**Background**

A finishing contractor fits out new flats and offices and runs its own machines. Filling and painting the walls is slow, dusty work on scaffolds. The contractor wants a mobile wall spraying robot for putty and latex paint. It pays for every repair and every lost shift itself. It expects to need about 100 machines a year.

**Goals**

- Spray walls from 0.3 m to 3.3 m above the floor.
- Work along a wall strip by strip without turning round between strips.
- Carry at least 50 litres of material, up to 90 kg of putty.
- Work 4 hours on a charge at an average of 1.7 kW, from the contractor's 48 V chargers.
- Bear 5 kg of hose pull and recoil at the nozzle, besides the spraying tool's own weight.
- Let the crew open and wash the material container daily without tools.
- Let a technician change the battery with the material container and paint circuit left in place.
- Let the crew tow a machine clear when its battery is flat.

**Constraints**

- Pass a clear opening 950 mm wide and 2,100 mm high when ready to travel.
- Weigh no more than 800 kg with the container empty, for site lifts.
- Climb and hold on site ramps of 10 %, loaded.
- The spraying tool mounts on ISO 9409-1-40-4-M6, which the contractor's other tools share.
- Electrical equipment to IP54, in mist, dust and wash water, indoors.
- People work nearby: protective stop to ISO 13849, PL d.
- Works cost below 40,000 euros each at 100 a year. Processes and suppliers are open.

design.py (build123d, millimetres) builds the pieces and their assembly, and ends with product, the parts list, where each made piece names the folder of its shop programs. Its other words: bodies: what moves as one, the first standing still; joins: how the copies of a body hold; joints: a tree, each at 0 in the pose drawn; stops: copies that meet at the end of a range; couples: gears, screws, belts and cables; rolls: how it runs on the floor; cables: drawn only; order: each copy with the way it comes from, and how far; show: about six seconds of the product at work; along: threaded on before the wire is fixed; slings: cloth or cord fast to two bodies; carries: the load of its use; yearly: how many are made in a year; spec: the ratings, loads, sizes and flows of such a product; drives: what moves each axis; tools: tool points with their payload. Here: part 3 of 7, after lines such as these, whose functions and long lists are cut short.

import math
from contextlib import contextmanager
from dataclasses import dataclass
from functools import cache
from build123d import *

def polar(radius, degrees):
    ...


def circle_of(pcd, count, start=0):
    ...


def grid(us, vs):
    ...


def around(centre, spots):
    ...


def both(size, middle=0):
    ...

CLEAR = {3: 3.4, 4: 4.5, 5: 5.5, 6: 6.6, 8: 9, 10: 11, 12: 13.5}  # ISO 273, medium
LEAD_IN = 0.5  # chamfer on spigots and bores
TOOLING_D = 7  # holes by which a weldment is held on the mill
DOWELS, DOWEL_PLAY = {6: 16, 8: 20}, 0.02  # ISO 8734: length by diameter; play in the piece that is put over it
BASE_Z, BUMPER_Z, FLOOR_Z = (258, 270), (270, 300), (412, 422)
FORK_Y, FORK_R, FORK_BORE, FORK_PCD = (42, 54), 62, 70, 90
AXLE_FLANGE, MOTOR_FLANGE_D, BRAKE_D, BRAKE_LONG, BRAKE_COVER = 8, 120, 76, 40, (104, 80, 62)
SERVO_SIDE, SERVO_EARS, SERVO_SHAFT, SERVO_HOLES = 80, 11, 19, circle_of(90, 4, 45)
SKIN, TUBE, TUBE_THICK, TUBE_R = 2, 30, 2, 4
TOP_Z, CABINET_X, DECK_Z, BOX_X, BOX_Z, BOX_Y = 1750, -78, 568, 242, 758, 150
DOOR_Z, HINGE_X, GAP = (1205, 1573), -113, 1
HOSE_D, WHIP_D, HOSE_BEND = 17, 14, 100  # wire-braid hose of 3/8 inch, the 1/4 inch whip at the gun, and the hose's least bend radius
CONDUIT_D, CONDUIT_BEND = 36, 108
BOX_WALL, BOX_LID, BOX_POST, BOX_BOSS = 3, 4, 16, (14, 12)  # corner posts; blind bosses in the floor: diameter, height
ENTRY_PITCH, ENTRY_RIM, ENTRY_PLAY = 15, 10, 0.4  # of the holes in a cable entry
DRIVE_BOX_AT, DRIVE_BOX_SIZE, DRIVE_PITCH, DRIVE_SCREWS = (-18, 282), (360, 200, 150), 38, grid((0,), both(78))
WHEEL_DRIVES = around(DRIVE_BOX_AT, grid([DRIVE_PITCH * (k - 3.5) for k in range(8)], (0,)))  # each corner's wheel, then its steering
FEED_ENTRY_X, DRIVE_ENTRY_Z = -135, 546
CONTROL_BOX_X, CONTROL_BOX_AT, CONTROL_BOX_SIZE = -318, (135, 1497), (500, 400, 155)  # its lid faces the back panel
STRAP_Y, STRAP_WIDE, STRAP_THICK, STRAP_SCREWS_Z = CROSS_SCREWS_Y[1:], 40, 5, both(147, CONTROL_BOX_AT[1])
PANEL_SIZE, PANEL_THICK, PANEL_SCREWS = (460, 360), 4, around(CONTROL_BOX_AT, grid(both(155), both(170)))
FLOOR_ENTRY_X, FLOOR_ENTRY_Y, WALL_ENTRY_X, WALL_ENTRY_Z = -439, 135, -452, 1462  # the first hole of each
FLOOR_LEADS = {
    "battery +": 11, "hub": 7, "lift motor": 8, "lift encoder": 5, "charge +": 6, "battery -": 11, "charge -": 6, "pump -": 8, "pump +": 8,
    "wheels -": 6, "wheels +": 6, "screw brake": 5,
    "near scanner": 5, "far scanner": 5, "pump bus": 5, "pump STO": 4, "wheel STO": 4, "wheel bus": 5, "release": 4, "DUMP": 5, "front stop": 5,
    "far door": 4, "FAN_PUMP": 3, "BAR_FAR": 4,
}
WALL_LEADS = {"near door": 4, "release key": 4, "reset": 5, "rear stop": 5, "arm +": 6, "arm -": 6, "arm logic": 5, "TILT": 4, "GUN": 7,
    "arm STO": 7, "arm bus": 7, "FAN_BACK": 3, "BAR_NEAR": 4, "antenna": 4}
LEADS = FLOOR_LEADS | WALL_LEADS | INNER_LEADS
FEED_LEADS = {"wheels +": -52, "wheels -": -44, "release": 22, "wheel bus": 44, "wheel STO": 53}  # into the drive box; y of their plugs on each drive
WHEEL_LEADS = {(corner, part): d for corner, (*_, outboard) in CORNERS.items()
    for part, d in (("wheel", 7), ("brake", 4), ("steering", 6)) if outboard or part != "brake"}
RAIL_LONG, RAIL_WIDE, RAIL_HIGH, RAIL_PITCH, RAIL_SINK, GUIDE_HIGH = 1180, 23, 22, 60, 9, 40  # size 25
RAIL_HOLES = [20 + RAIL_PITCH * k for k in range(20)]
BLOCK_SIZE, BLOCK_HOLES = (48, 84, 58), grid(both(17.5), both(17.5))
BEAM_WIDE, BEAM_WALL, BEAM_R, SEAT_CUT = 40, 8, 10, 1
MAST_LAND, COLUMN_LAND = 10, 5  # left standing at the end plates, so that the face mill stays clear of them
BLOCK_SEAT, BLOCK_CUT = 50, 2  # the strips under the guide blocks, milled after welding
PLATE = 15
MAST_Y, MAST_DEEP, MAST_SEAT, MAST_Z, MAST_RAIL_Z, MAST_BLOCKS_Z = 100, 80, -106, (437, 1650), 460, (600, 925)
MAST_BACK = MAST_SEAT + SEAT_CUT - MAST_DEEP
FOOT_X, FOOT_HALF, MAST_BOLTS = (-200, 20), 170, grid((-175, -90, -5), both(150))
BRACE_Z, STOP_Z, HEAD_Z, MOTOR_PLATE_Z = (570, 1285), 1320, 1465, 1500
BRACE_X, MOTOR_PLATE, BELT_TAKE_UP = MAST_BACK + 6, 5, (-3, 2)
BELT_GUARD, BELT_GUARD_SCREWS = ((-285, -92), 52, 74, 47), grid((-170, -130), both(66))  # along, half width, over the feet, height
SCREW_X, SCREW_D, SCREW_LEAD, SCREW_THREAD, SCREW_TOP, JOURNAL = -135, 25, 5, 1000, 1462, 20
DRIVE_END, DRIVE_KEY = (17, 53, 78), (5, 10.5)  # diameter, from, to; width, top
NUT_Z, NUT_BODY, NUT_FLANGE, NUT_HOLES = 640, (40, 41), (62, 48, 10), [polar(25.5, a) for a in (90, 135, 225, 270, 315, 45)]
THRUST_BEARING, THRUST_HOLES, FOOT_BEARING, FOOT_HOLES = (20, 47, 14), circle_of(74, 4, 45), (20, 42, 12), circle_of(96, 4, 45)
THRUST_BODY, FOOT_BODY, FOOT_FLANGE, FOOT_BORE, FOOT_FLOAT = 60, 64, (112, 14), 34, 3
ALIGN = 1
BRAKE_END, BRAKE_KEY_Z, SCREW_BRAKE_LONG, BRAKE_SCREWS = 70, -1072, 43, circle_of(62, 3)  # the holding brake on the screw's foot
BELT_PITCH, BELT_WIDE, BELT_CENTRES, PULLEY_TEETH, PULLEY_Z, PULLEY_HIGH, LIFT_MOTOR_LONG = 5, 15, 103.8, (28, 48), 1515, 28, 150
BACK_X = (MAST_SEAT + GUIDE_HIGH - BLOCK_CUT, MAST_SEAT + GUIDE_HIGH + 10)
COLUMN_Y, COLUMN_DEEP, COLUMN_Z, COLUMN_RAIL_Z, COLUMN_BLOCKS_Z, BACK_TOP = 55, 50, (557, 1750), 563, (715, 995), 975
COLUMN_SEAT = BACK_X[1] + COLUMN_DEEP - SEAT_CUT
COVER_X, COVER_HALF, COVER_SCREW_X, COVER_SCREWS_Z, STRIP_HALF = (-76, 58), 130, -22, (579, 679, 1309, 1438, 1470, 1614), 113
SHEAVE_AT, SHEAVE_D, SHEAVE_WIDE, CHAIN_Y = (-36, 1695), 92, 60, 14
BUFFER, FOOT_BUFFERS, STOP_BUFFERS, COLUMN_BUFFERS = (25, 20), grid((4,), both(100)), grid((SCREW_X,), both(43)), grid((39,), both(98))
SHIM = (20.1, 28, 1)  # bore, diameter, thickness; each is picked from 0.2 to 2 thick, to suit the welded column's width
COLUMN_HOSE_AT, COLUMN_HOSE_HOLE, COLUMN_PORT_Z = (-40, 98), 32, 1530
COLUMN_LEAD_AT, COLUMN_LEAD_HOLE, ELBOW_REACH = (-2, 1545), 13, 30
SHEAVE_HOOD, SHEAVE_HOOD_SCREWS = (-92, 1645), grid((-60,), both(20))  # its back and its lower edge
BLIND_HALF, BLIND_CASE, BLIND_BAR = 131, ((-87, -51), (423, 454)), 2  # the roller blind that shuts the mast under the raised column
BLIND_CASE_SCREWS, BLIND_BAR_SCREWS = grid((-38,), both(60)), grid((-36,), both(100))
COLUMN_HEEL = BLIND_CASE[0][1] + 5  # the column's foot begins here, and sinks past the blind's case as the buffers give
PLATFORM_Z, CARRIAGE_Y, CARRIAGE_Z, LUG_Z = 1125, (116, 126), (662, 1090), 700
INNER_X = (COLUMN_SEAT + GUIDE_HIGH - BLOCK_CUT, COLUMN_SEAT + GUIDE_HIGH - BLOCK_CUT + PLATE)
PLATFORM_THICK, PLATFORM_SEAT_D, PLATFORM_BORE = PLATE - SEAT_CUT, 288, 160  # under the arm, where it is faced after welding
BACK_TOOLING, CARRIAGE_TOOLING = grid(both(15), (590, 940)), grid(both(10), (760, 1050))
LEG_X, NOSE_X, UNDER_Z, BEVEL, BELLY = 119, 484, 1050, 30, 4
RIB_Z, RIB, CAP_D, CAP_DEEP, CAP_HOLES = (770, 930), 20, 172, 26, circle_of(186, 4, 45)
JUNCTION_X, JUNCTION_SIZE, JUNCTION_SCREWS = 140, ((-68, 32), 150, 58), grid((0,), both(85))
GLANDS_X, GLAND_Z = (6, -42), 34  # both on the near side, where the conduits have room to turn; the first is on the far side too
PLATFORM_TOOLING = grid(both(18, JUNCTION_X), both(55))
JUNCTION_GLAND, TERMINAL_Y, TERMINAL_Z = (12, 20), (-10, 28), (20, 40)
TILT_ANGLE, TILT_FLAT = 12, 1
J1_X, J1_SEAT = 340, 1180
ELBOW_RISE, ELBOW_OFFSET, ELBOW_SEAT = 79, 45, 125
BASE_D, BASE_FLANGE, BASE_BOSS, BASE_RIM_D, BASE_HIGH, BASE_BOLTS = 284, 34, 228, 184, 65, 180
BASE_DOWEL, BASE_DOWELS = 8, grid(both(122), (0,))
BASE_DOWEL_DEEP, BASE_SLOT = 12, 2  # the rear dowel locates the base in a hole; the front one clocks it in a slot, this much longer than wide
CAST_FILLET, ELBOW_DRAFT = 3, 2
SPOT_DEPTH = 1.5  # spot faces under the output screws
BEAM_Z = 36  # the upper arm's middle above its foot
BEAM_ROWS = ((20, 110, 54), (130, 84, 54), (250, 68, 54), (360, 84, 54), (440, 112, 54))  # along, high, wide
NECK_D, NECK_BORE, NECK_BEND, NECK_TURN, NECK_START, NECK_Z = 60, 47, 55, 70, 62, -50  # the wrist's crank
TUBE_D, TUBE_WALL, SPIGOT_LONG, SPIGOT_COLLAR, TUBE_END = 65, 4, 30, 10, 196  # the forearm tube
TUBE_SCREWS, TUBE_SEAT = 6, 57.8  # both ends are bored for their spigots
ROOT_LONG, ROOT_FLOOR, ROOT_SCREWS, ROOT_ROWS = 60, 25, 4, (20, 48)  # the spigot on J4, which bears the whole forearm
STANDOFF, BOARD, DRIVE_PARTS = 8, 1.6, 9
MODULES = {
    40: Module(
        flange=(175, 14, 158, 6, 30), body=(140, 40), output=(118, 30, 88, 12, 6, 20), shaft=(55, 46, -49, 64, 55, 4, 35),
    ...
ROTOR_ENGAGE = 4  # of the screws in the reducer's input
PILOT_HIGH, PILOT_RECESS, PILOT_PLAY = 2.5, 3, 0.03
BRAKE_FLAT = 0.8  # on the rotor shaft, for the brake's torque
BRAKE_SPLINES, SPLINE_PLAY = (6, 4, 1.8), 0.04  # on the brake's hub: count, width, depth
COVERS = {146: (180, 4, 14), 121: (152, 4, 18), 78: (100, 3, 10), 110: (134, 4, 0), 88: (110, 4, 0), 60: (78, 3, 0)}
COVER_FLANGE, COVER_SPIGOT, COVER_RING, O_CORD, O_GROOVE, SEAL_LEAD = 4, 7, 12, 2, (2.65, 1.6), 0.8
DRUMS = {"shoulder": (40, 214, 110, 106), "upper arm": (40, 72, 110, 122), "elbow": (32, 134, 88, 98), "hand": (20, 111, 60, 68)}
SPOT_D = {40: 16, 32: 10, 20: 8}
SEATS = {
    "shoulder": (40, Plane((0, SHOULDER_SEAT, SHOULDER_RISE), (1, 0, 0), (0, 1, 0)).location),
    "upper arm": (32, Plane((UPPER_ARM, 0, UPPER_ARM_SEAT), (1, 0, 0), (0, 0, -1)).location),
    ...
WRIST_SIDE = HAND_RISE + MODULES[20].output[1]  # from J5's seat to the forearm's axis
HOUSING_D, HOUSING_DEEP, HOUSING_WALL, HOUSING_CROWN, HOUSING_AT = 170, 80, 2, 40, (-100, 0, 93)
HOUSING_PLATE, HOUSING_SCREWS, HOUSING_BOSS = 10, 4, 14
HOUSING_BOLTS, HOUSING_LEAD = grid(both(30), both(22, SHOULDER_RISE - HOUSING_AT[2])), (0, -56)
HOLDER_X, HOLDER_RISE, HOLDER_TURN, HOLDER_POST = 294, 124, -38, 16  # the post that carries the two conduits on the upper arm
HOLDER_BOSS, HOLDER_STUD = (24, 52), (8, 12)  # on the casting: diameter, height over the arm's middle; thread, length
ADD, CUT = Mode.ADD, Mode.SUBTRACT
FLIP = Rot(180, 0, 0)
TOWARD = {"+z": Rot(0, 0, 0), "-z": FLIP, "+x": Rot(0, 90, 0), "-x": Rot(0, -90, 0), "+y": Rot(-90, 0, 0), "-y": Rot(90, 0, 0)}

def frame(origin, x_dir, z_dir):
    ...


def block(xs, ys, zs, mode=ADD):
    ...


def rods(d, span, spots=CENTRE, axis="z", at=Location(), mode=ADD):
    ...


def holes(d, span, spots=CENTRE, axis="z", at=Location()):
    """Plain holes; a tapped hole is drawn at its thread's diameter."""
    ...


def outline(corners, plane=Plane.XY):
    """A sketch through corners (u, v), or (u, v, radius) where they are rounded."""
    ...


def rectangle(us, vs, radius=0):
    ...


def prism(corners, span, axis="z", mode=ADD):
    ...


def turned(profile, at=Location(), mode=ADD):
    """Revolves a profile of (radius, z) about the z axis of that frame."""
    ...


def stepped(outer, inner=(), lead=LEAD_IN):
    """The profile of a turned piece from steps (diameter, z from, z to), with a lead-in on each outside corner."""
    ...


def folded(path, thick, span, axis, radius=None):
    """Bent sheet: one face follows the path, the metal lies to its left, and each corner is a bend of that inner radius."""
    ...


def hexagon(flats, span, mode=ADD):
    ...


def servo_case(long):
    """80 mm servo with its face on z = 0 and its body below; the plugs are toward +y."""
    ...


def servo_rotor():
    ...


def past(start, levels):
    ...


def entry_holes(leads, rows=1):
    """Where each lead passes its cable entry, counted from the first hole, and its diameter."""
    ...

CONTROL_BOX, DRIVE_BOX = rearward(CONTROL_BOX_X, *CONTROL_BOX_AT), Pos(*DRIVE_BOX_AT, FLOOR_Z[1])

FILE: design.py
# Cable entry: its box, a frame on the outside of the box's wall, and its holes.
# The wheels' leads leave in turn to each side of their plugs, those of the foremost drive nearest to them
ENTRIES = {
    "Floor entry": (CONTROL_BOX, frame((FLOOR_ENTRY_X, FLOOR_ENTRY_Y, CONTROL_BOX_AT[1] - CONTROL_BOX_SIZE[1] / 2), (0, 1, 0), (0, 0, -1)),
        entry_holes(FLOOR_LEADS, 2)),
    "Wall entry": (CONTROL_BOX, frame((WALL_ENTRY_X, CONTROL_BOX_AT[0] - CONTROL_BOX_SIZE[0] / 2, WALL_ENTRY_Z), (0, 0, 1), (0, -1, 0)),
        entry_holes(WALL_LEADS)),
    "Feed entry": (DRIVE_BOX, frame((FEED_ENTRY_X - 2 * ENTRY_PITCH, DRIVE_BOX_AT[1] - DRIVE_BOX_SIZE[1] / 2, DRIVE_ENTRY_Z), (1, 0, 0), (0, -1, 0)),
        entry_holes({name: LEADS[name] for name in FEED_LEADS})),
    "Wheel entry": (DRIVE_BOX, frame((DRIVE_BOX_AT[0] + DRIVE_BOX_SIZE[0] / 2, DRIVE_BOX_AT[1] - 4.5 * ENTRY_PITCH, DRIVE_ENTRY_Z), (0, 1, 0), (1, 0, 0)),
        entry_holes(dict([*WHEEL_LEADS.items()][1::2] + [*WHEEL_LEADS.items()][-2::-2]))),
}


def entry_outline(name, more=0):
    us, vs, _ = zip(*ENTRIES[name][2].values())
    rim = ENTRY_RIM + more
    return rectangle((-rim, max(us) + rim), (-rim, max(vs) + rim), 5 + more)


@cache
def make_cable_entry(name):
    """Rubber membrane that seals on the box's wall and on each lead."""
    with BuildPart() as entry:
        for lip, span in ((0, (-BOX_WALL, 0)), (2, (0, 2)), (2, (-BOX_WALL - 2, -BOX_WALL))):
            prism(entry_outline(name, lip), span)
        for u, v, d in ENTRIES[name][2].values():
            holes(d + ENTRY_PLAY, (-BOX_WALL - 2, 2), [(u, v)])
    return entry.part


def lid_screws(size):
    return grid(both(size[0] / 2 - BOX_POST / 2 - 1), both(size[1] / 2 - BOX_POST / 2 - 1))


def enclosure(size, at):
    """Its floor on z = 0, with the windows for the entries of the box that stands at that place."""
    long, wide, top = *size[:2], size[2] - BOX_LID
    prism(rectangle(both(long / 2), both(wide / 2), 8), (0, top))
    prism(rectangle(both(long / 2 - BOX_WALL), both(wide / 2 - BOX_WALL), 8 - BOX_WALL), (BOX_WALL, top), mode=CUT)
    rods(BOX_POST, (BOX_WALL, top), lid_screws(size))
    holes(5, (top - 12, top), lid_screws(size))
    for name, (box, wall, _) in ENTRIES.items():
        if box is at:
            plane = Plane(at.inverse() * wall)
            extrude(outline(entry_outline(name), plane), BOX_WALL, dir=-plane.z_dir, mode=CUT)


def on_box_back(spots):
    """Spots (y, z) in the control box's own frame."""
    return [(CONTROL_BOX_AT[0] - y, z - CONTROL_BOX_AT[1]) for y, z in spots]


@cache
def make_control_box():
    d, high = BOX_BOSS
    plate, straps = on_box_back(PANEL_SCREWS), on_box_back(grid(STRAP_Y, STRAP_SCREWS_Z))
    with BuildPart() as box:
        enclosure(CONTROL_BOX_SIZE, CONTROL_BOX)
        rods(d, (BOX_WALL, high), plate + straps)
        holes(5, (BOX_WALL, high), plate)
        holes(5, (0, high - BOX_WALL), straps)
    return box.part


@cache
def make_drive_box():
    with BuildPart() as box:
        enclosure(DRIVE_BOX_SIZE, DRIVE_BOX)
        holes(CLEAR[4], (0, BOX_WALL), [s for x, y in WHEEL_DRIVES for s in around((x - DRIVE_BOX_AT[0], y - DRIVE_BOX_AT[1]), DRIVE_SCREWS)])
    return box.part


@cache
def make_box_lid(size):
    """Its foamed-in gasket is drawn as part of it."""
    with BuildPart() as lid:
        prism(rectangle(both(size[0] / 2), both(size[1] / 2), 8), (0, BOX_LID))
        holes(CLEAR[5], (0, BOX_LID), lid_screws(size))
    return lid.part


# ======== Lift: guides and beams, along z with the seat on x = 0 ========
def rail_section(span, play, mode=ADD):
    w, n, h = RAIL_WIDE / 2 + play, 8.3 + play, RAIL_HIGH + play
    half = [(-play, w), (9.9, w), (12.8, n), (15, n), (17.6, w), (h - 1.1, w), (h, w - 1.1)]
    prism(half + [(x, -y) for x, y in reversed(half)], span, mode=mode)


@cache
def make_guide_rail():
    with BuildPart() as rail:
        rail_section((0, RAIL_LONG), 0)
        holes(7, (0, RAIL_HIGH), grid((0,), RAIL_HOLES), "x")
        holes(11, (RAIL_HIGH - RAIL_SINK, RAIL_HIGH), grid((0,), RAIL_HOLES), "x")
    return rail.part


@cache
def make_guide_block():
    wide, long, steel = BLOCK_SIZE
    with BuildPart() as guide:
        block((5.5, GUIDE_HIGH), both(wide / 2), both(steel / 2))
        block((5.5, GUIDE_HIGH - 2), both(wide / 2 - 1), both(long / 2))
        rail_section(both(long / 2), 0.15, CUT)
        holes(6, (GUIDE_HIGH - 8, GUIDE_HIGH), BLOCK_HOLES, "x")
    return guide.part


def beam_with_seat(deep, long, rail_start, seat):
    xs = (SEAT_CUT - deep, SEAT_CUT)
    prism(rectangle(xs, both(BEAM_WIDE / 2), BEAM_R), (0, long))
    prism(rectangle((xs[0] + BEAM_WALL, xs[1] - BEAM_WALL), both(BEAM_WIDE / 2 - BEAM_WALL), BEAM_R - BEAM_WALL), (0, long), mode=CUT)
    block((0, SEAT_CUT), both(BEAM_WIDE), seat, CUT)
    holes(6, (-BEAM_WALL, 0), grid((0,), [rail_start + z for z in RAIL_HOLES]), "x")


@cache
def make_mast_beam():
    with BuildPart() as tube:
        beam_with_seat(MAST_DEEP, MAST_Z[1] - MAST_Z[0], MAST_RAIL_Z - MAST_Z[0], (MAST_LAND, MAST_Z[1] - MAST_Z[0]))
    return tube.part


@cache
def make_column_beam():
    low, top = COLUMN_Z
    with BuildPart() as tube:
        beam_with_seat(COLUMN_DEEP, top - low, COLUMN_RAIL_Z - low, (COLUMN_LAND, top - low - COLUMN_LAND))
        holes(6, both(BEAM_WIDE / 2), grid((COVER_SCREW_X - COLUMN_SEAT,), past(low, COVER_SCREWS_Z)), "y")
        holes(JOURNAL, both(BEAM_WIDE / 2), [(SHEAVE_AT[0] - COLUMN_SEAT, SHEAVE_AT[1] - low)], "y")
    return tube.part


# ======== Lift: plates, the level ones with their underside on z = 0 ========
BETWEEN = MAST_Y - BEAM_WIDE / 2
SCREW_AT, MOTOR_AT = (SCREW_X, 0), (SCREW_X - BELT_CENTRES, 0)
ANCHORS = [grid((SHEAVE_AT[0] + side * SHEAVE_D / 2,), both(CHAIN_Y)) for side in (-1, 1)]  # on the mast, on the carriage


@cache
def make_mast_foot():
    span = (0, PLATE)
    with BuildPart() as plate:
        prism(rectangle(FOOT_X, both(FOOT_HALF), 12), span)
        holes(FOOT_BODY + 2 * ALIGN, span, [SCREW_AT])
        prism(rectangle((BLIND_CASE[0][0] - GAP, BLIND_CASE[0][1] + GAP), both(BLIND_HALF + 4), 3), span, mode=CUT)
        holes(5, span, BLIND_CASE_SCREWS)
        holes(CLEAR[10], span, MAST_BOLTS)
        holes(6, span, around(SCREW_AT, FOOT_HOLES) + FOOT_BUFFERS)
    return plate.part


@cache
def make_mast_brace():
    with BuildPart() as plate:
        block((0, 8), both(BETWEEN), both(30))
        holes(12, (0, 8), [(40, 0)], "x")
    return plate.part


@cache
def make_stop_plate():
    span = (0, PLATE)
    with BuildPart() as plate:
        prism([(MAST_BACK, -BETWEEN), (MAST_SEAT, -BETWEEN), (MAST_SEAT + 14, -40, 8), (MAST_SEAT + 14, 40, 8), (MAST_SEAT, BETWEEN),
            (MAST_BACK, BETWEEN)], span)
        holes(48, span, [SCREW_AT])
        holes(6, span, STOP_BUFFERS)
    return plate.part


@cache
def make_head_plate():
    span, tongue = (0, PLATE), BACK_X[0] - 2
    with BuildPart() as plate:
        prism([(MAST_BACK, -BETWEEN), (MAST_SEAT, -BETWEEN), (tongue, -32, 8), (tongue, 32, 8), (MAST_SEAT, BETWEEN), (MAST_BACK, BETWEEN)], span)
        holes(THRUST_BODY + 2 * ALIGN, span, [SCREW_AT])
        holes(6, span, around(SCREW_AT, THRUST_HOLES))
        holes(CLEAR[10], span, ANCHORS[0])
    return plate.part


@cache
def make_motor_plate():
    """Slotted, so that the motor slides to tension the belt."""
    span, rear, throat = (0, MOTOR_PLATE), MOTOR_AT[0] - 48, SCREW_X - 48
    with BuildPart() as plate:
        prism([(rear, -50, 8), (MAST_BACK - 10, -BETWEEN), (MAST_SEAT - 6, -BETWEEN), (MAST_SEAT - 6, -52), (throat, -52, 20), (throat, 52, 20),
            (MAST_SEAT - 6, 52), (MAST_SEAT - 6, BETWEEN), (MAST_BACK - 10, BETWEEN), (rear, 50, 8)], span)
        with BuildSketch():
            for d, spots in ((FORK_BORE + 0.5, [MOTOR_AT]), (CLEAR[6], around(MOTOR_AT, SERVO_HOLES))):
                with Locations(*around((sum(BELT_TAKE_UP) / 2, 0), spots)):
                    SlotCenterToCenter(BELT_TAKE_UP[1] - BELT_TAKE_UP[0], d)
        extrude(amount=MOTOR_PLATE, mode=CUT)
        holes(4, span, BELT_GUARD_SCREWS)
    return plate.part


@cache
def make_belt_guard():
    (rear, front), half, feet, high = BELT_GUARD
    with BuildPart() as guard:
        folded([(-feet, 0), (SKIN - half, 0), (SKIN - half, high - SKIN), (half - SKIN, high - SKIN), (half - SKIN, 0), (feet, 0)], SKIN,
            (rear + 2 * SKIN, front), "x")
        folded([(rear + 10, high), (rear, high), (rear, GAP)], SKIN, both(half - 3 * SKIN), "y")
        holes(CLEAR[4], (0, SKIN), BELT_GUARD_SCREWS)
    return guard.part


def block_screws(y, levels):
    return [s for centre in grid(both(y), levels) for s in around(centre, BLOCK_HOLES)]


@cache
def make_back_plate():
    with BuildPart() as plate:
        block(BACK_X, both(MAST_Y + 27), (COLUMN_Z[0], BACK_TOP))
        prism(rectangle(both(22), (720, 900), 20), BACK_X, "x", CUT)
        for side in (-1, 1):
            block((BACK_X[0], BACK_X[0] + BLOCK_CUT), (side * (MAST_Y - BLOCK_SEAT / 2), side * COVER_HALF), (COLUMN_Z[0], BACK_TOP), CUT)
        holes(CLEAR[6], BACK_X, block_screws(MAST_Y, MAST_BLOCKS_Z), "x")
        holes(TOOLING_D, BACK_X, BACK_TOOLING, "x")
    return plate.part


def column_end(rear):
    span = (0, PLATE)
    prism(rectangle((rear, COVER_X[1] - SKIN), both(COVER_HALF - SKIN)), span)
    holes(5, (COVER_X[1] - SKIN - 12, COVER_X[1] - SKIN), grid(both(60), (PLATE / 2,)), "x")


@cache
def make_column_foot():
    with BuildPart() as plate:
        column_end(COLUMN_HEEL)
        holes(6, (0, PLATE), COLUMN_BUFFERS)
        holes(5, (0, PLATE), BLIND_BAR_SCREWS)
    return plate.part


@cache
def make_column_head():
    with BuildPart() as plate:
        column_end(COVER_X[0] + SKIN)
        holes(CLEAR[6], (0, PLATE), COLUMN_BUFFERS)
        holes(COLUMN_HOSE_HOLE, (0, PLATE), [COLUMN_HOSE_AT])
        holes(5, (0, PLATE), SHEAVE_HOOD_SCREWS)
    return plate.part


SHEAVE_ROOM = COLUMN_Y - BEAM_WIDE / 2


@cache
def make_column_back():
    """Stitch welded behind the beams, from the back plate up; open only where the sheave stands through it."""
    span, top = (BACK_X[1] - SKIN, BACK_X[1]), COLUMN_Z[1] - 3
    with BuildPart() as sheet:
        prism(rectangle(both(COVER_HALF - SKIN - GAP), (BACK_TOP, top)), span, "x")
        prism(rectangle(both(SHEAVE_ROOM), (SHEAVE_HOOD[1], top + 10), 4), span, "x", CUT)
    return sheet.part


@cache
def make_sheave_hood():
    """Screwed on the column's head; it covers the sheave from behind, above and both sides."""
    (back, low), top, half, bend = SHEAVE_HOOD, COLUMN_Z[1] + PLATE, SHEAVE_ROOM + SKIN, 2 * SKIN
    head = COVER_X[0] + SKIN - GAP
    with BuildPart() as hood:
        folded([(BACK_X[1] - SKIN - GAP, -half), (back, -half), (back, half), (BACK_X[1] - SKIN - GAP, half)][::-1], SKIN, (low, top - bend), "z")
        block((head, BACK_X[1]), both(half), (COLUMN_Z[1] - GAP, top), CUT)
        folded([(back + SKIN, top - 10), (back + SKIN, top), (SHEAVE_HOOD_SCREWS[0][0] + 10, top)], SKIN, both(half - bend - GAP), "y")
        holes(CLEAR[5], (top, top + SKIN), SHEAVE_HOOD_SCREWS)
    return hood.part


@cache
def make_nut_bracket():
    span = (0, 20)
    with BuildPart() as plate:
        prism([(BACK_X[0], -58), (BACK_X[0], 58), (SCREW_X - 33, 58, 6), (SCREW_X - 33, -58, 6)], span)
        holes(NUT_BODY[0] + 0.05, span, [SCREW_AT])
        holes(6, span, around(SCREW_AT, NUT_HOLES))
    return plate.part


@cache
def make_gusset():
    with BuildPart() as plate:
        prism([(0, -8), (0, -70), (-10, -70), (-80, -10), (-80, 0), (-8, 0)], both(5), "y")
    return plate.part


def column_cover():
    (rear, front), low, top = COVER_X, COLUMN_Z[0] - PLATE, COLUMN_Z[1] + PLATE
    prism([(rear, COLUMN_Z[0]), (COLUMN_HEEL, COLUMN_Z[0], SKIN), (COLUMN_HEEL, low), (front, low), (front, top), (rear, top)], both(SKIN / 2), "y")
    holes(CLEAR[6], both(SKIN / 2), grid((COVER_SCREW_X,), COVER_SCREWS_Z), "y")


@cache
def make_near_column_cover():
    with BuildPart() as cover:
        column_cover()
        prism(rectangle(both(8, COVER_SCREW_X), both(20, COLUMN_PORT_Z), 7), both(SKIN / 2), "y", CUT)
    return cover.part


@cache
def make_far_column_cover():
    with BuildPart() as cover:
        column_cover()
        holes(HOSE_D, both(SKIN / 2), [(COLUMN_HOSE_AT[0], COLUMN_PORT_Z)], "y")  # for the hose's elbow
        holes(COLUMN_LEAD_HOLE, both(SKIN / 2), [COLUMN_LEAD_AT], "y")  # for the gun's lead
    return cover.part


@cache
def make_bulkhead_elbow():
    """G3/8; the cover's outside on z = 0, and the inner port toward +y."""
    inside = COLUMN_HOSE_AT[1] - COVER_HALF
    with BuildPart() as elbow:
        block(both(11), both(11), (inside - 11, -SKIN - 6))
        hexagon(22, (-SKIN - 6, -SKIN))
        rods(16.7, (-SKIN, ELBOW_REACH))
        rods(20, (11, ELBOW_REACH), [(0, inside)], "y")
        holes(9.5, (inside - 6, ELBOW_REACH))
        holes(9, (0, ELBOW_REACH), [(0, inside)], "y")
    return elbow.part


@cache
def make_bulkhead_nut():
    with BuildPart() as nut:
        hexagon(22, (0, 7))
        holes(16.7, (0, 7))
    return nut.part


STRIP_SCREWS = grid(both(60), (COLUMN_Z[0] - PLATE / 2, COLUMN_Z[1] + PLATE / 2))


@cache
def make_column_strip():
    span = (COVER_X[1] - SKIN, COVER_X[1])
    with BuildPart() as cover:
        prism(rectangle(both(STRIP_HALF), (COLUMN_Z[0] - PLATE, COLUMN_Z[1] + PLATE)), span, "x")
        holes(CLEAR[5], span, STRIP_SCREWS, "x")
    return cover.part


SPACER_D, SPACER_WALL = 14, 3
SPACER_LONG = COVER_HALF - SKIN - COLUMN_Y - BEAM_WIDE / 2


@cache
def make_cover_spacer():
    with BuildPart() as tube:
        rods(SPACER_D, (0, SPACER_LONG))
        holes(SPACER_D - 2 * SPACER_WALL, (0, SPACER_LONG))
    return tube.part


@cache
def make_buffer():
    with BuildPart() as buffer:
        turned([(0, -12), (3, -12), (3, 0), (BUFFER[0] / 2, 0), (BUFFER[0] / 2, BUFFER[1], 2), (0, BUFFER[1])])
    return buffer.part


@cache
def make_top_buffer():
    with BuildPart() as buffer:
        turned([(0, 0), (BUFFER[0] / 2, 0), (BUFFER[0] / 2, BUFFER[1], 2), (0, BUFFER[1])])
        holes(6, (0, 11))
    return buffer.part


@cache
def make_blind_case():
    (xs, zs), top = BLIND_CASE, MAST_Z[0]
    with BuildPart() as case:
        prism(rectangle(xs, zs, 4), both(BLIND_HALF + 2), "y")
        prism(rectangle((xs[1] - 5, xs[1] + 22), both(BLIND_CASE_SCREWS[1][1] + 10), 3), (top, top + 3))
        holes(CLEAR[5], (top, top + 3), BLIND_CASE_SCREWS)
    return case.part


@cache
def make_blind_band():
    """As far as it is drawn out; the rest lies on its sprung roller in the case."""
    with BuildPart() as band:
        block((CABINET_X - 0.5, CABINET_X), both(BLIND_HALF), (BLIND_CASE[1][1], COLUMN_Z[0] - GAP - BLIND_BAR))
    return band.part


@cache
def make_blind_bar():
    """A Z from under the column's foot up behind its heel."""
    low, top, web = COLUMN_Z[0] - PLATE, COLUMN_Z[0] - GAP, COLUMN_HEEL - GAP
    with BuildPart() as bar:
        folded([(BLIND_BAR_SCREWS[0][0] + 10, low), (web, low), (web, top), (CABINET_X - 1, top)], BLIND_BAR, both(BLIND_HALF), "y", GAP)
        holes(CLEAR[5], (low - BLIND_BAR, low), BLIND_BAR_SCREWS)
    return bar.part


@cache
def make_limit_switch():
    """Inductive, M12, with its nut."""
    with BuildPart() as switch:
        rods(12, (-8, 20))
        hexagon(17, (0, 4))
    return switch.part


# ======== Lift: screw drive, about the screw's shoulder ========
BRAKE_KEY = Pos(0, 0, BRAKE_KEY_Z - sum(DRIVE_END[1:]) / 2)


@cache
def make_ball_screw():
    foot = -SCREW_THREAD - FOOT_BEARING[2]
    with BuildPart() as screw:
        turned(stepped([(DRIVE_END[0], foot - 4 - BRAKE_END, foot - 4), (JOURNAL, foot - 4, foot - 1.3), (19, foot - 1.3, foot),
            (JOURNAL, foot, -SCREW_THREAD), (SCREW_D, -SCREW_THREAD, 0), (JOURNAL, 0, DRIVE_END[1]), DRIVE_END]))
        with Locations(Location(), BRAKE_KEY):
            add(make_parallel_key(), mode=CUT)
    return screw.part


@cache
def make_parallel_key():
    """DIN 6885 A, in its place on the screw's drive end."""
    (wide, top), (_, low, high) = DRIVE_KEY, DRIVE_END
    with BuildPart() as key:
        with BuildSketch(Plane.YZ.offset(top - wide)):
            with Locations((0, (low + high) / 2)):
                SlotOverall(20, wide, rotation=90)
        extrude(amount=wide)
    return key.part


@cache
def make_ball_nut():
    d, flats, thick = NUT_FLANGE
    with BuildPart() as nut:
        rods(d, (-thick, 0))
        block(both(flats / 2), both(d), (-thick, 0), Mode.INTERSECT)
        rods(NUT_BODY[0], (0, NUT_BODY[1]))
        holes(SCREW_D + 0.4, (-thick, NUT_BODY[1]))
        holes(CLEAR[6], (-thick, 0), NUT_HOLES)
    return nut.part


THRUST_HIGH = 2 * THRUST_BEARING[2]


@cache
def make_thrust_housing():
    seat = HEAD_Z + PLATE - SCREW_TOP
    with BuildPart() as housing:
        turned(stepped([(THRUST_BODY, -5, seat), (90, seat, THRUST_HIGH)], [(39, -5, 0), (THRUST_BEARING[1], 0, THRUST_HIGH)]))
        holes(6 + 2 * ALIGN, (seat, THRUST_HIGH), THRUST_HOLES)
    return housing.part


@cache
def make_thrust_cap():
    span = (THRUST_HIGH, THRUST_HIGH + 4)
    with BuildPart() as cap:
        rods(90, span)
        holes(39, span)
        holes(CLEAR[6], span, THRUST_HOLES)
    return cap.part


@cache
def make_lock_nut():
    """M20 x 1, with a collar that reaches the bearing."""
    with BuildPart() as nut:
        turned(stepped([(28, THRUST_HIGH, 39), (34, 39, 51)], [(JOURNAL, THRUST_HIGH, 51)]))
        with Locations((0, 0, 45)):
            with PolarLocations(17, 4):
                Box(4, 4, 12, mode=CUT)
    return nut.part


@cache
def make_foot_housing():
    """About the foot's underside. The bearing floats both ways."""
    shoulder, (d, thick) = SCREW_TOP - SCREW_THREAD - FLOOR_Z[1], FOOT_FLANGE
    seat, top = shoulder - FOOT_BEARING[2] - FOOT_FLOAT, shoulder + FOOT_FLOAT
    with BuildPart() as housing:
        turned(stepped([(d, -thick, 0), (FOOT_BODY, 0, top)], [(FOOT_BORE, -thick, seat), (FOOT_BEARING[1] + 0.02, seat, top)]))
        holes(6 + 2 * ALIGN, (-thick, 0), FOOT_HOLES)
        holes(4, (-thick, 9 - thick), BRAKE_SCREWS)
    return housing.part


@cache
def make_screw_brake():
    """Closed at its far end, with its face on z = 0 and a pilot for the foot housing."""
    with BuildPart() as brake:
        turned(stepped([(FOOT_BORE - 0.05, -3, 0), (BRAKE_D, 0, SCREW_BRAKE_LONG)]))
        holes(29, (-3, SCREW_BRAKE_LONG - 5))
        holes(50, (6, 12))
        holes(CLEAR[4], (0, SCREW_BRAKE_LONG), BRAKE_SCREWS)
    return brake.part


@cache
def make_screw_brake_disc():
    """Its keyed hub slides on the screw's end."""
    wide, top = DRIVE_KEY
    with BuildPart() as disc:
        turned(stepped([(28, 0, 6.2), (49, 6.2, 11.8), (28, 11.8, 34)], [(DRIVE_END[0] + 0.03, 0, 34)]))
        block((0, top + 0.3), both(wide / 2), (0, 34), CUT)
    return disc.part


def pitch_radius(teeth):
    return teeth * BELT_PITCH / (2 * math.pi)


def pulley(teeth, bore, key, flanged):
    """HTD 5M; the key is (width, top). Only the small one has flanges, so that the belt slips over the large one."""
    r, face = pitch_radius(teeth) - 0.57, (9.5, PULLEY_HIGH - 1.5) if flanged else (8, PULLEY_HIGH)
    rim = [(2 * r + 5, 8, face[0]), (2 * r, *face), (2 * r + 5, face[1], PULLEY_HIGH)] if flanged else [(2 * r, *face)]
    turned(stepped([(bore + 17, 0, 8), *rim], lead=0.3))
    holes(3.1, face, circle_of(2 * r - 1.2, teeth))
    holes(bore, (0, PULLEY_HIGH))
    block((0, key[1] + 0.3), both(key[0] / 2), (0, PULLEY_HIGH), CUT)
    holes(5, (0, bore + 3), [(0, 4.5)], "x")


@cache
def make_motor_pulley():
    with BuildPart() as wheel:
        pulley(PULLEY_TEETH[0], SERVO_SHAFT, (6, 12), flanged=True)
    return wheel.part


@cache
def make_screw_pulley():
    with BuildPart() as wheel:
        pulley(PULLEY_TEETH[1], DRIVE_END[0], DRIVE_KEY, flanged=False)
    return wheel.part


def belt_loop(offset, mode):
    small, large = (pitch_radius(n) + offset for n in PULLEY_TEETH)
    lean = math.degrees(math.acos((small - large) / BELT_CENTRES))
    with BuildSketch() as loop:
        with BuildLine():
            a, b = polar(large, lean), around((-BELT_CENTRES, 0), [polar(small, lean)])[0]
            ThreePointArc(a, (large, 0), (a[0], -a[1]))
            Line((a[0], -a[1]), (b[0], -b[1]))
            ThreePointArc((b[0], -b[1]), (-BELT_CENTRES - small, 0), b)
            Line(b, a)
        make_face()
    extrude(loop.sketch, BELT_WIDE / 2, both=True, mode=mode)


@cache
def make_timing_belt():
    """Its back; the teeth are left out."""
    with BuildPart() as belt:
        belt_loop(1.17, ADD)
        belt_loop(-0.57, CUT)
    return belt.part


@cache
def make_lift_motor():
    with BuildPart() as motor:
        servo_case(LIFT_MOTOR_LONG)
    return motor.part


@cache
def make_lift_motor_rotor():
    with BuildPart() as rotor:
        servo_rotor()
    return rotor.part


# ======== Lift: chain sheave, along z ========
@cache
def make_sheave():
    half, tread, seat = SHEAVE_WIDE / 2, SHEAVE_D - 12, FOOT_BEARING[2]
    edges = (-half, -CHAIN_Y - 8, 8 - CHAIN_Y, CHAIN_Y - 8, CHAIN_Y + 8, half)
    with BuildPart() as sheave:
        turned(stepped([(tread + 14 * (k % 2 == 0), a, b) for k, (a, b) in enumerate(zip(edges, edges[1:]))],
            [(FOOT_BEARING[1] - 0.02, -half, seat - half), (36, seat - half, half - seat), (FOOT_BEARING[1] - 0.02, half - seat, half)], 0.3))
    return sheave.part


AXLE_HALF = COLUMN_Y + BEAM_WIDE / 2
AXLE_GROOVE = AXLE_HALF + SHIM[2]


@cache
def make_sheave_axle():
    d, end, groove = JOURNAL - 0.02, AXLE_GROOVE + 5, AXLE_GROOVE + 1.3
    with BuildPart() as axle:
        turned(stepped([(d, -end, -groove), (19, -groove, -AXLE_GROOVE), (d, *both(AXLE_GROOVE)), (19, AXLE_GROOVE, groove), (d, groove, end)]))
    return axle.part


@cache
def make_shim_ring():
    bore, d, thick = SHIM
    with BuildPart() as ring:
        rods(d, (0, thick))
        holes(bore, (0, thick))
    return ring.part


@cache
def make_sheave_spacer():
    """A little short, since the beams are welded."""
    with BuildPart() as ring:
        rods(26, (0, COLUMN_Y - BEAM_WIDE / 2 - SHEAVE_WIDE / 2 - 0.4))
        holes(JOURNAL + 0.4, (0, 10))
    return ring.part


@cache
def make_circlip():
    """DIN 471, 20 x 1.2, which grips a groove of 19."""
    with BuildPart() as clip:
        rods(24.2, (0, 1.2))
        rods(6, (0, 1.2), grid((12,), both(4)))
        holes(18.95, (0, 1.2))
        block((0, 16), both(1.5), (0, 1.2), CUT)
        holes(2, (0, 1.2), grid((12.5,), both(4)))
    return clip.part


@cache
def make_chain_anchor():
    with BuildPart() as anchor:
        rods(10, (-38, 0))
        prism(rectangle(both(6), (0, 28), 2), both(9), "y")
        block(both(6), both(4), (10, 28), CUT)
        rods(5, both(9), [(0, 21)], "y")
    return anchor.part


# ======== Carriage ========
@cache
def make_carriage_side():
    (low, top), edge = CARRIAGE_Z, PLATFORM_Z - SEAT_CUT
    with BuildPart() as plate:
        prism([(INNER_X[0], low), (LEG_X - BEVEL + 3, low), (LEG_X, low + BEVEL - 3), (LEG_X, UNDER_Z - BEVEL), (LEG_X + BEVEL, UNDER_Z),
            (NOSE_X - BEVEL, UNDER_Z), (NOSE_X, UNDER_Z + BEVEL),
               (NOSE_X, edge - 6), (NOSE_X - 6, edge), (COVER_X[1] + edge - top, edge), (COVER_X[1], top), (INNER_X[0], top)],
               both((CARRIAGE_Y[1] - CARRIAGE_Y[0]) / 2), "y")
    return plate.part


@cache
def make_carriage_plate():
    with BuildPart() as plate:
        block(INNER_X, both(CARRIAGE_Y[0]), CARRIAGE_Z)
        prism(rectangle(both(60), (780, 930), 25), INNER_X, "x", CUT)
        for y in both(COLUMN_Y):
            block((INNER_X[0], INNER_X[0] + BLOCK_CUT), both(BLOCK_SEAT / 2, y), CARRIAGE_Z, CUT)
        holes(CLEAR[6], INNER_X, block_screws(COLUMN_Y, COLUMN_BLOCKS_Z), "x")
        holes(TOOLING_D, INNER_X, CARRIAGE_TOOLING, "x")
    return plate.part


@cache
def make_chain_lug():
    span = (0, PLATE)
    with BuildPart() as plate:
        prism([(INNER_X[0], -26), (INNER_X[0], 26), (-5, 26, 6), (-5, -26, 6)], span)
        holes(CLEAR[10], span, ANCHORS[1])
    return plate.part


@cache
def make_platform():
    span = (-PLATFORM_THICK, SEAT_CUT)
    with BuildPart() as plate:
        prism(rectangle((96, NOSE_X - BELLY), both(CARRIAGE_Y[0])), span)
        holes(PLATFORM_SEAT_D, (0, SEAT_CUT), [(J1_X, 0)])
        holes(PLATFORM_BORE, span, [(J1_X, 0)])
        holes(TOOLING_D, span, PLATFORM_TOOLING)
        holes(30, span, [(JUNCTION_X, 0)])
        holes(12, span, around((J1_X, 0), base_bolts()))
        holes(BASE_DOWEL, span, around((J1_X, 0), BASE_DOWELS))
        holes(5, span, around((JUNCTION_X, 0), JUNCTION_SCREWS))
    return plate.part


@cache
def make_carriage_belly():
    span = (UNDER_Z, UNDER_Z + BELLY)
    with BuildPart() as sheet:
        folded([(LEG_X + 2, UNDER_Z - BEVEL + 2), (LEG_X + BEVEL, UNDER_Z), (NOSE_X - BEVEL, UNDER_Z), (NOSE_X, UNDER_Z + BEVEL),
            (NOSE_X, PLATFORM_Z - PLATFORM_THICK)], BELLY, both(CARRIAGE_Y[0]), "y")
        holes(CAP_D - 12, span, [(J1_X, 0)])
        holes(4, span, around((J1_X, 0), CAP_HOLES))
    return sheet.part


@cache
def make_carriage_wall():
    """Shuts the back of the hollow in which J1's brake, encoder and drive hang."""
    with BuildPart() as sheet:
        block((LEG_X - 1 - BELLY, LEG_X - 1), both(CARRIAGE_Y[0]), (UNDER_Z - BEVEL + 2, PLATFORM_Z - PLATFORM_THICK))
    return sheet.part


@cache
def make_carriage_rib():
    with BuildPart() as bar:
        block(both(RIB / 2), both(CARRIAGE_Y[0]), both(RIB / 2))
        holes(5, both(RIB / 2), grid(both(90), (0,)), "x")
    return bar.part


@cache
def make_carriage_cover():
    span = (LEG_X - SKIN, LEG_X)
    with BuildPart() as cover:
        prism(rectangle(both(CARRIAGE_Y[0] - GAP), (CARRIAGE_Z[0] + BEVEL, UNDER_Z - BEVEL - 2)), span, "x")
        holes(CLEAR[5], span, grid(both(90), RIB_Z), "x")
    return cover.part


@cache
def make_base_cap():
    """Shuts J1's module from below."""
    r = CAP_D / 2
    with BuildPart() as cap:
        turned([(r - 8, 0), (r + 14, 0), (r + 14, 4), (r - 4, 4), (r - 36, CAP_DEEP, 30), (0, CAP_DEEP), (0, CAP_DEEP - 3),
            (r - 37, CAP_DEEP - 3, 27)])
        holes(CLEAR[4], (0, 4), CAP_HOLES)
    return cap.part

@cache
def make_junction_box():
    (rear, front), wide, high = JUNCTION_SIZE
    glands = (((-wide / 2 - 2, 3 - wide / 2), GLANDS_X), ((wide / 2 - 3, wide / 2 + 2), GLANDS_X[:1]))
    with BuildPart() as box:
        prism(rectangle((rear, front), both(wide / 2), 3), (0, high))
        prism(rectangle(both(14), both(wide / 2 + 18), 4), (0, 3))
        prism(rectangle((rear + 3, front - 3), both(wide / 2 - 3), 1), (3, high - 3), mode=CUT)
        holes(28, (0, 3))
        for span, xs in glands:
            rods(CONDUIT_D + 8, span, grid(xs, (GLAND_Z,)), "y")
            holes(CONDUIT_D + 2.4, span, grid(xs, (GLAND_Z,)), "y")
        block((rear, front), TERMINAL_Y, TERMINAL_Z)  # connectors
        holes(LEADS["GUN"] + ENTRY_PLAY, (high - 3, high), [JUNCTION_GLAND])
        holes(CLEAR[5], (0, 3), JUNCTION_SCREWS)
    return box.part


@cache
def make_tilt_switch():
    """On its bracket; the screw's hole is on the origin."""
    with BuildPart() as switch:
        prism(rectangle(both(14), (-34, 15), 3), (0, 3))
        rods(14, (-36, -8), [(0, 9)], "y")
        block(both(9), (-30, -12), (3, 10))
        holes(CLEAR[4], (0, 3))
    return switch.part


# ======== Arm: joint modules ========
@cache
def make_reducer_housing(size):
    m = MODULES[size]
    (body, depth), top = m.body, m.output[1] - 1
    with BuildPart() as case:
        turned(stepped([(body, -depth, 0), (m.flange[0], 0, m.flange[1]), (body, m.flange[1], top)],
            [(m.shaft[0] + 0.9, -depth, 2), (m.output[0] + 0.9, 2, top)]))
        holes(CLEAR[m.flange[3]], (0, m.flange[1]), m.flange_holes)
    return case.part


@cache
def make_reducer_output(size):
    m = MODULES[size]
    d, top, _, _, thread, _ = m.output
    with BuildPart() as disc:
        turned(stepped([(d, 2.3, top), (m.pilot, top, top + PILOT_HIGH)], [(m.shaft[0] + 0.9, 2.3, top + PILOT_HIGH)]))
        holes(thread, (top - 2 * thread, top), m.output_holes)
        holes(m.pin, (top - 2 * m.pin, top), m.pin_hole)
    return disc.part


@cache
def make_locating_pin(size):
    """Diamond pin, pressed in below z = 0. Its head is relieved along x, so that it bears only across the line to the pilot."""
    d = MODULES[size].pin
    with BuildPart() as pin:
        turned(stepped([(d, 0, d)]))
        prism([(0.4 * d, 0), (0, 0.8 * d), (-0.4 * d, 0), (0, -0.8 * d)], (0, d), mode=Mode.INTERSECT)
        turned([(0, -1.5 * d), (d / 2 - LEAD_IN, -1.5 * d), (d / 2, LEAD_IN - 1.5 * d), (d / 2, 0), (0, 0)])
    return pin.part


@cache
def make_reducer_input(size):
    m = MODULES[size]
    d, bore, end, end_d, pcd, thread, _ = m.shaft
    with BuildPart() as shaft:
        turned(stepped([(end_d, end, -m.body[1] - 0.4), (d, -m.body[1] - 0.4, m.output[1] + 1)], [(bore, end, m.output[1] + 1)]))
        holes(thread, (end, end + ROTOR_ENGAGE + 1.5), circle_of(pcd, 6))
    return shaft.part


@cache
def make_motor_stator(size):
    m = MODULES[size]
    d, stack, length, bore, rim, _ = m.motor
    top, low = m.levels[:2]
    with BuildPart() as stator:
        rods(d, (low, top))
        turned(rectangle((bore / 2 + 1, d / 2 - rim - 1), both(length / 2, top - stack / 2), 1.5))  # end windings
        holes(bore, (low, top))
    return stator.part


@cache
def make_motor_rotor(size):
    m = MODULES[size]
    top, low = m.levels[:2]
    with BuildPart() as rotor:
        turned(stepped([(m.motor[3] - 1.2, low, top)], [(m.motor[5], low, top)], 0.3))
    return rotor.part


def rotor_back(m):
    """z of the face on which the rotor shaft's screws bear."""
    return m.shaft[2] + ROTOR_ENGAGE - m.shaft[6]


@cache
def make_rotor_shaft(size):
    m = MODULES[size]
    top, _, _, wall_low, brake_low, _ = m.levels
    _, _, end, end_d, pcd, thread, _ = m.shaft
    journal, step, tail = m.bearing[0], wall_low + m.bearing[2], brake_low - 6
    with BuildPart() as shaft:
        turned(stepped(
            [(journal - 0.04, tail, wall_low - 1), (journal + 0.01, wall_low, step), (journal + 1.6, step, rotor_back(m)),
            (m.motor[5] - 0.04, rotor_back(m), top), (m.motor[5] + 6, top, end + 3)],
            [(m.rotor_bore, tail, end), (end_d + 0.03, end, end + 3)]))
        holes(CLEAR[thread], (rotor_back(m), end), circle_of(pcd, 6))
        block((journal / 2 - BRAKE_FLAT, journal), both(journal / 2), (tail, wall_low), CUT)
    return shaft.part


@cache
def make_motor_housing(size):
    m = MODULES[size]
    _, low, wall_top, wall_low, _, _ = m.levels
    (d, flange), stator, floor = m.housing, m.motor[0], -m.body[1] - 1
    seat = wall_low + m.bearing[2] + 0.3  # the bearing floats
    with BuildPart() as housing:
        turned(stepped(
            [(stator + 6, wall_low, floor - 3), (d - 0.06, floor - 3, -flange), (m.flange[0], -flange, 0)],
            [(m.bearing[1], wall_low, seat), (m.bearing[1] - 3, seat, wall_top), (stator - 2 * m.motor[4], wall_top, low),
            (stator + 0.05, low, floor), (m.body[0] + 0.03, floor, 0)]))
        holes(CLEAR[m.flange[3]], (-flange, 0), m.flange_holes)
        holes(m.brake[3], (wall_low, wall_top), m.brake_holes)
        holes(m.leads[1], (stator / 2 - 6, d / 2), [(0, m.lead_z)], "x")  # motor leads
    return housing.part


@cache
def make_joint_brake(size):
    """Slim spring brake: friction plate, armature and coil body."""
    m = MODULES[size]
    d, _, pcd, thread = m.brake
    top, low = m.levels[3:5]
    hub = m.bearing[0] + 8
    with BuildPart() as brake:
        turned(stepped([(d, low, top)], [(hub + 1, low, top - 6), (0.7 * d, top - 6, top - 2), (m.bearing[1] - 3, top - 2, top)]))
        holes(CLEAR[thread], (low, top), m.brake_holes)
        holes(3, (low, low + 7), circle_of(pcd, 3, 60))
    return brake.part


def brake_hub(m, span, play=0, mode=ADD):
    """The hub's splined outside, that much larger."""
    count, wide, deep = BRAKE_SPLINES
    r = m.bearing[0] / 2 + 4
    with BuildSketch(Plane.XY.offset(span[0])) as section:
        Circle(r + play)
        with PolarLocations(r, count):
            Rectangle(2 * (deep - play), wide - 2 * play, mode=CUT)
    extrude(section.sketch, span[1] - span[0], mode=mode)


@cache
def make_brake_hub(size):
    m = MODULES[size]
    top, low = m.levels[3:5]
    with BuildPart() as hub:
        brake_hub(m, (low, top - 0.8))
        rods(m.bearing[0] + 3, (top - 0.8, top))  # stops on the bearing's inner ring
        holes(m.bearing[0], (low, top))
        with BuildSketch(Plane.XY.offset(low)) as flat:
            Circle(m.bearing[0] / 2)
            split(bisect_by=Plane.YZ.offset(m.bearing[0] / 2 - BRAKE_FLAT + 0.02))
        extrude(flat.sketch, top - low)
    return hub.part


@cache
def make_brake_disc(size):
    """Floats on the hub's splines, so that the armature clamps it against the friction plate; drawn released."""
    m = MODULES[size]
    span = both(1.8, m.levels[3] - 4)
    with BuildPart() as disc:
        rods(0.7 * m.brake[0] - 1, span)
        brake_hub(m, span, SPLINE_PLAY, CUT)
    return disc.part


@cache
def make_encoder_ring(size):
    m = MODULES[size]
    low = m.levels[4]
    with BuildPart() as ring:
        rods(m.bearing[0] + 6, (low - 6, low))
        rods(m.bearing[0] + 16, (low - 6, low - 3.5))
        holes(m.bearing[0], (low - 6, low))
    return ring.part


@cache
def make_joint_drive(size):
    """Ring-shaped servo drive; the encoder's reader is on its front, the sockets and power stage on its back."""
    m = MODULES[size]
    d, top = m.brake[0] + 2, m.levels[5]
    back, mid = top - BOARD, (d + m.tube[0] + 4) / 4
    with BuildPart() as drive:
        rods(d, (back, top))
        holes(m.tube[0] + 4, (back, top))
        holes(CLEAR[3], (back, top), circle_of(m.brake[2], 3, 60))
        block(both(2.5, m.bearing[0] / 2 + 5.5), both(4), (top, top + 1.2))  # reader
        for y in both(mid):  # bus in, bus out
            block(both(0.08 * d), both(0.08 * d, y), (back - DRIVE_PARTS, back))
        block(both(0.07 * d, mid), both(0.1 * d), (back - DRIVE_PARTS, back))  # motor and brake
        rods(0.11 * d, (back - 8, back), [polar(mid, a) for a in (140, 220)])  # capacitors
        with Locations(*[Pos(*polar(0.33 * d, a), back - 0.5) * Rot(0, 0, a) for a in (36, 324, 165, 195)]):
            Box(0.09 * d, 0.08 * d, 1)
    return drive.part


@cache
def make_standoff():
    with BuildPart() as post:
        hexagon(5.5, (0, STANDOFF))
        rods(3, (-6, 0))
        holes(3, (STANDOFF - 6, STANDOFF))
    return post.part


def cable_tube_span(m):
    return m.levels[5] + 2, m.output[1] + m.foot


@cache
def make_cable_tube(size):
    m = MODULES[size]
    with BuildPart() as tube:
        rods(m.tube[0], cable_tube_span(m))
        holes(m.tube[0] - 2 * m.tube[1], cable_tube_span(m))
    return tube.part


def cover_holes(bore):
    return circle_of((bore + COVERS[bore][0]) / 2, 4, 45)


@cache
def make_cover(bore):
    d, thread, crown = COVERS[bore]
    spigot, (wide, deep), top = bore / 2 - 0.05, O_GROOVE, COVER_FLANGE + crown
    groove, pocket = -(COVER_SPIGOT + wide) / 2, bore / 2 - 5
    dome = [(pocket + 3, COVER_FLANGE), (pocket + 3, top, 5)] if crown else []
    with BuildPart() as cover:
        turned([(0, top - 3), (pocket, top - 3, 2.5), (pocket, -COVER_SPIGOT), (spigot - 0.8, -COVER_SPIGOT), (spigot, 0.8 - COVER_SPIGOT),
                (spigot, groove), (spigot - deep, groove), (spigot - deep, groove + wide), (spigot, groove + wide), (spigot, 0),
                (d / 2, 0), (d / 2, COVER_FLANGE - LEAD_IN), (d / 2 - LEAD_IN, COVER_FLANGE), *dome, (0, top)])
        holes(CLEAR[thread], (0, COVER_FLANGE), cover_holes(bore))
    return cover.part


# ======== Arm: links ========
def base_bolts():
    return grid(both(BASE_BOLTS / 2), both(BASE_BOLTS / 2))


@cache
def make_arm_base():
    m = MODULES[40]
    seat = J1_SEAT - PLATFORM_Z - m.housing[1]
    with BuildPart() as base:
        turned(stepped([(BASE_D, 0, BASE_FLANGE), (BASE_BOSS, BASE_FLANGE, BASE_HIGH)],
            [(BASE_RIM_D + 16, 0, seat - 20), (m.housing[0], seat - 20, seat), (BASE_RIM_D, seat, BASE_HIGH)], 1.5))
        holes(m.flange[3], (seat - 20, seat), m.flange_holes)
        holes(CLEAR[12], (0, BASE_FLANGE), base_bolts())
        holes(BASE_DOWEL + DOWEL_PLAY, (0, BASE_DOWEL_DEEP), BASE_DOWELS[:1])
        with BuildSketch():
            with Locations(BASE_DOWELS[1]):
                SlotCenterToCenter(BASE_SLOT, BASE_DOWEL + DOWEL_PLAY)
        extrude(amount=BASE_DOWEL_DEEP, mode=CUT)
        holes(20, (BASE_FLANGE - 14, BASE_FLANGE), base_bolts())
        with Locations(Rot(0, 0, TILT_ANGLE) * Pos(0, -BASE_D / 2, BASE_FLANGE / 2)):
            Box(60, 2 * TILT_FLAT, BASE_FLANGE, mode=CUT)
        holes(4, (-BASE_D / 2, 12 - BASE_D / 2), [(0, BASE_FLANGE / 2)], "y", Rot(0, 0, TILT_ANGLE))
    return base.part


def neck_path():
    """The wrist's crank from J5's barrel over to the forearm's axis."""
    rise = NECK_BEND * (1 - math.cos(math.radians(NECK_TURN)))
    straight = (WRIST_SIDE - NECK_Z - 2 * rise) / math.sin(math.radians(NECK_TURN))
    with BuildLine(Plane.XZ) as path:
        run = Line((20, NECK_Z), (NECK_START, NECK_Z))
        run = JernArc(run @ 1, run % 1, NECK_BEND, NECK_TURN)
        run = Line(run @ 1, run @ 1 + (run % 1) * straight)
        run = JernArc(run @ 1, run % 1, NECK_BEND, -NECK_TURN)
        Line(run @ 1, (TUBE_END, WRIST_SIDE))
    return path.wire()


def neck(d):
    sweep(Plane.YZ.offset(20) * Pos(0, NECK_Z) * Face(Wire.make_circle(d / 2)), neck_path())


def beam(wall):
    sections = [Plane.YZ.offset(x) * Pos(0, BEAM_Z) * Face(Wire.make_ellipse(high / 2 - wall, wide / 2 - wall)) for x, high, wide in BEAM_ROWS]
    loft(sections)


HOLDER = Pos(HOLDER_X, 0, BEAM_Z) * TOWARD["-y"]  # the conduit holder's axis, in the upper arm's frame


HOUSING = frame(HOUSING_AT, (0, -1, 0), (-1, 0, 0))  # in the shoulder's frame: z to the rear, y up
SHOULDER_GLAND = HOUSING * Pos(*HOUSING_LEAD, HOUSING_AT[0] + COVERS[DRUMS["shoulder"][2]][0] / 2)


def drum_profile(link):
    """The drum's outside, run on past its top; the elbow's has draft from the parting through J4's axis."""
    _, high, window, _ = DRUMS[link]
    r = COVERS[window][0] / 2
    return [(0, 0), (r, 0), *([(r + ELBOW_DRAFT, ELBOW_RISE), (r, high)] if link == "elbow" else []), (r, high + 10), (0, high + 10)]


@cache
def link_outside(link):
    size, seat = SEATS[link]
    d, _, _, rear = MODULES[size].barrel
    face = -MODULES[size].housing[1]
    with BuildPart() as outside:
        if link == "elbow":
            turned([(0, rear - 22), (d / 2, rear - 22, 30), (d / 2, face), (0, face)], seat)
        else:
            rods(d, (rear, face + 10), at=seat)
        if link == "upper arm":
            beam(0)
            turned([(0, 20), (HOLDER_BOSS[0] / 2 + 2, 20), (HOLDER_BOSS[0] / 2, HOLDER_BOSS[1]), (0, HOLDER_BOSS[1])], HOLDER)
        if link == "wrist":
            neck(NECK_D)
        else:
            turned(drum_profile(link))
        for spot in HOUSING_BOLTS if link == "shoulder" else ():
            turned([(0, -17), (HOUSING_BOSS / 2 + 1, -17), (HOUSING_BOSS / 2, 0), (0, 0)], HOUSING * Pos(*spot))
        seams = [e for e in outside.edges().filter_by(GeomType.BSPLINE) if len(sides := [f.normal_at(e @ 0.5)
            for f in outside.faces() if e in f.edges()]) == 2 and sides[0].dot(sides[1]) < 0.99]
        fillet(seams, CAST_FILLET)
        holes(d + 20, (face, face + 20), at=seat)
        if link == "wrist":
            turned([(0, -20), (NECK_D / 2 - 1, -20), (TUBE_D / 2, -6), (TUBE_D / 2, 0), (0, 0)], WRIST_SPIGOT)
        else:
            holes(COVERS[DRUMS[link][2]][0] + 20, (DRUMS[link][1], DRUMS[link][1] + 20))
    return outside.part


@cache
def link_room(link):
    size, seat = SEATS[link]
    m = MODULES[size]
    d, wall, ring, rear = m.barrel
    front, back = -m.housing[1] - ring, rear - 22 + wall if link == "elbow" else rear + COVER_RING
    with BuildPart() as room:
        turned([(0, back), (d / 2 - wall, back, 25 if link == "elbow" else 3), (d / 2 - wall, front, 3), (0, front)], seat)
        if link == "upper arm":
            beam(5)
        if link == "wrist":
            neck(NECK_BORE)
        else:
            before, high, _, room_d = DRUMS[link]
            floor = MODULES[before].foot + SPOT_DEPTH
            turned([(0, floor), (room_d / 2, floor, 3), *[(room_d / 2 + ELBOW_DRAFT, ELBOW_RISE)] * (link == "elbow"),
                (room_d / 2, high - COVER_RING, 3), (0, high - COVER_RING)])
    return room.part


def window(bore, at, deep=COVER_RING):
    """Bore and tapped holes for a cover, below z = 0 of that frame."""
    thread = COVERS[bore][1]
    turned([(0, -deep), (bore / 2, -deep), (bore / 2, -SEAL_LEAD), (bore / 2 + SEAL_LEAD, 0), (0, 0)], at, CUT)
    holes(thread, (-9, 0), cover_holes(bore), at=at)


def foot(m):
    """What a piece needs that is screwed on a module's output, on its z = 0."""
    r = (m.pilot + PILOT_PLAY) / 2
    turned([(0, 0), (r + LEAD_IN, 0), (r, LEAD_IN), (r, PILOT_RECESS), (0, PILOT_RECESS)], mode=CUT)
    holes(m.tube[0] + 0.05, (0, m.foot + SPOT_DEPTH))
    output_fixings(m)


def output_fixings(m):
    holes(CLEAR[m.output[4]], (0, m.foot), m.output_holes)
    holes(m.pin + DOWEL_PLAY, (0, m.pin + 1), m.pin_hole)


def machined_link(link):
    size, seat = SEATS[link]
    m = MODULES[size]
    bore, face = m.housing[0], -m.housing[1]
    add(link_outside(link))
    add(link_room(link), mode=CUT)
    turned([(0, face - m.barrel[2]), (bore / 2, face - m.barrel[2]), (bore / 2, face - LEAD_IN), (bore / 2 + LEAD_IN, face), (0, face)], seat, CUT)
    holes(m.flange[3], (-m.flange[4] + m.flange[1] - 2.5, face), m.flange_holes, at=seat)
    if link != "elbow":
        window(bore, seat * Pos(0, 0, m.barrel[3]) * FLIP)
    if link != "wrist":
        before, high, opening, _ = DRUMS[link]
        window(opening, Pos(0, 0, high), COVER_RING + 4)
        foot(MODULES[before])
        holes(SPOT_D[before], (MODULES[before].foot, MODULES[before].foot + 6), MODULES[before].output_holes)


@cache
def make_shoulder():
    with BuildPart() as link:
        machined_link("shoulder")
        holes(5, (-12, 0), HOUSING_BOLTS, at=HOUSING)
        holes(12, (-16, 0), at=SHOULDER_GLAND)
    return link.part


@cache
def make_upper_arm():
    with BuildPart() as link:
        machined_link("upper arm")
        holes(HOLDER_STUD[0], (20, HOLDER_BOSS[1]), at=HOLDER)
    return link.part


@cache
def make_elbow():
    with BuildPart() as link:
        machined_link("elbow")
    return link.part


def radial(count, z, at=Location()):
    """Frames round the z axis, each with its own z pointing outward."""
    return [at * Rot(0, 0, 360 * k / count) * Pos(0, 0, z) * TOWARD["+x"] for k in range(count)]


def root_screws(at=Location()):
    return [screw for z in ROOT_ROWS for screw in radial(ROOT_SCREWS, z, at)]


WRIST_SPIGOT = frame((TUBE_END, 0, WRIST_SIDE), (0, 1, 0), (1, 0, 0))
SPIGOT_D = TUBE_SEAT - 0.1
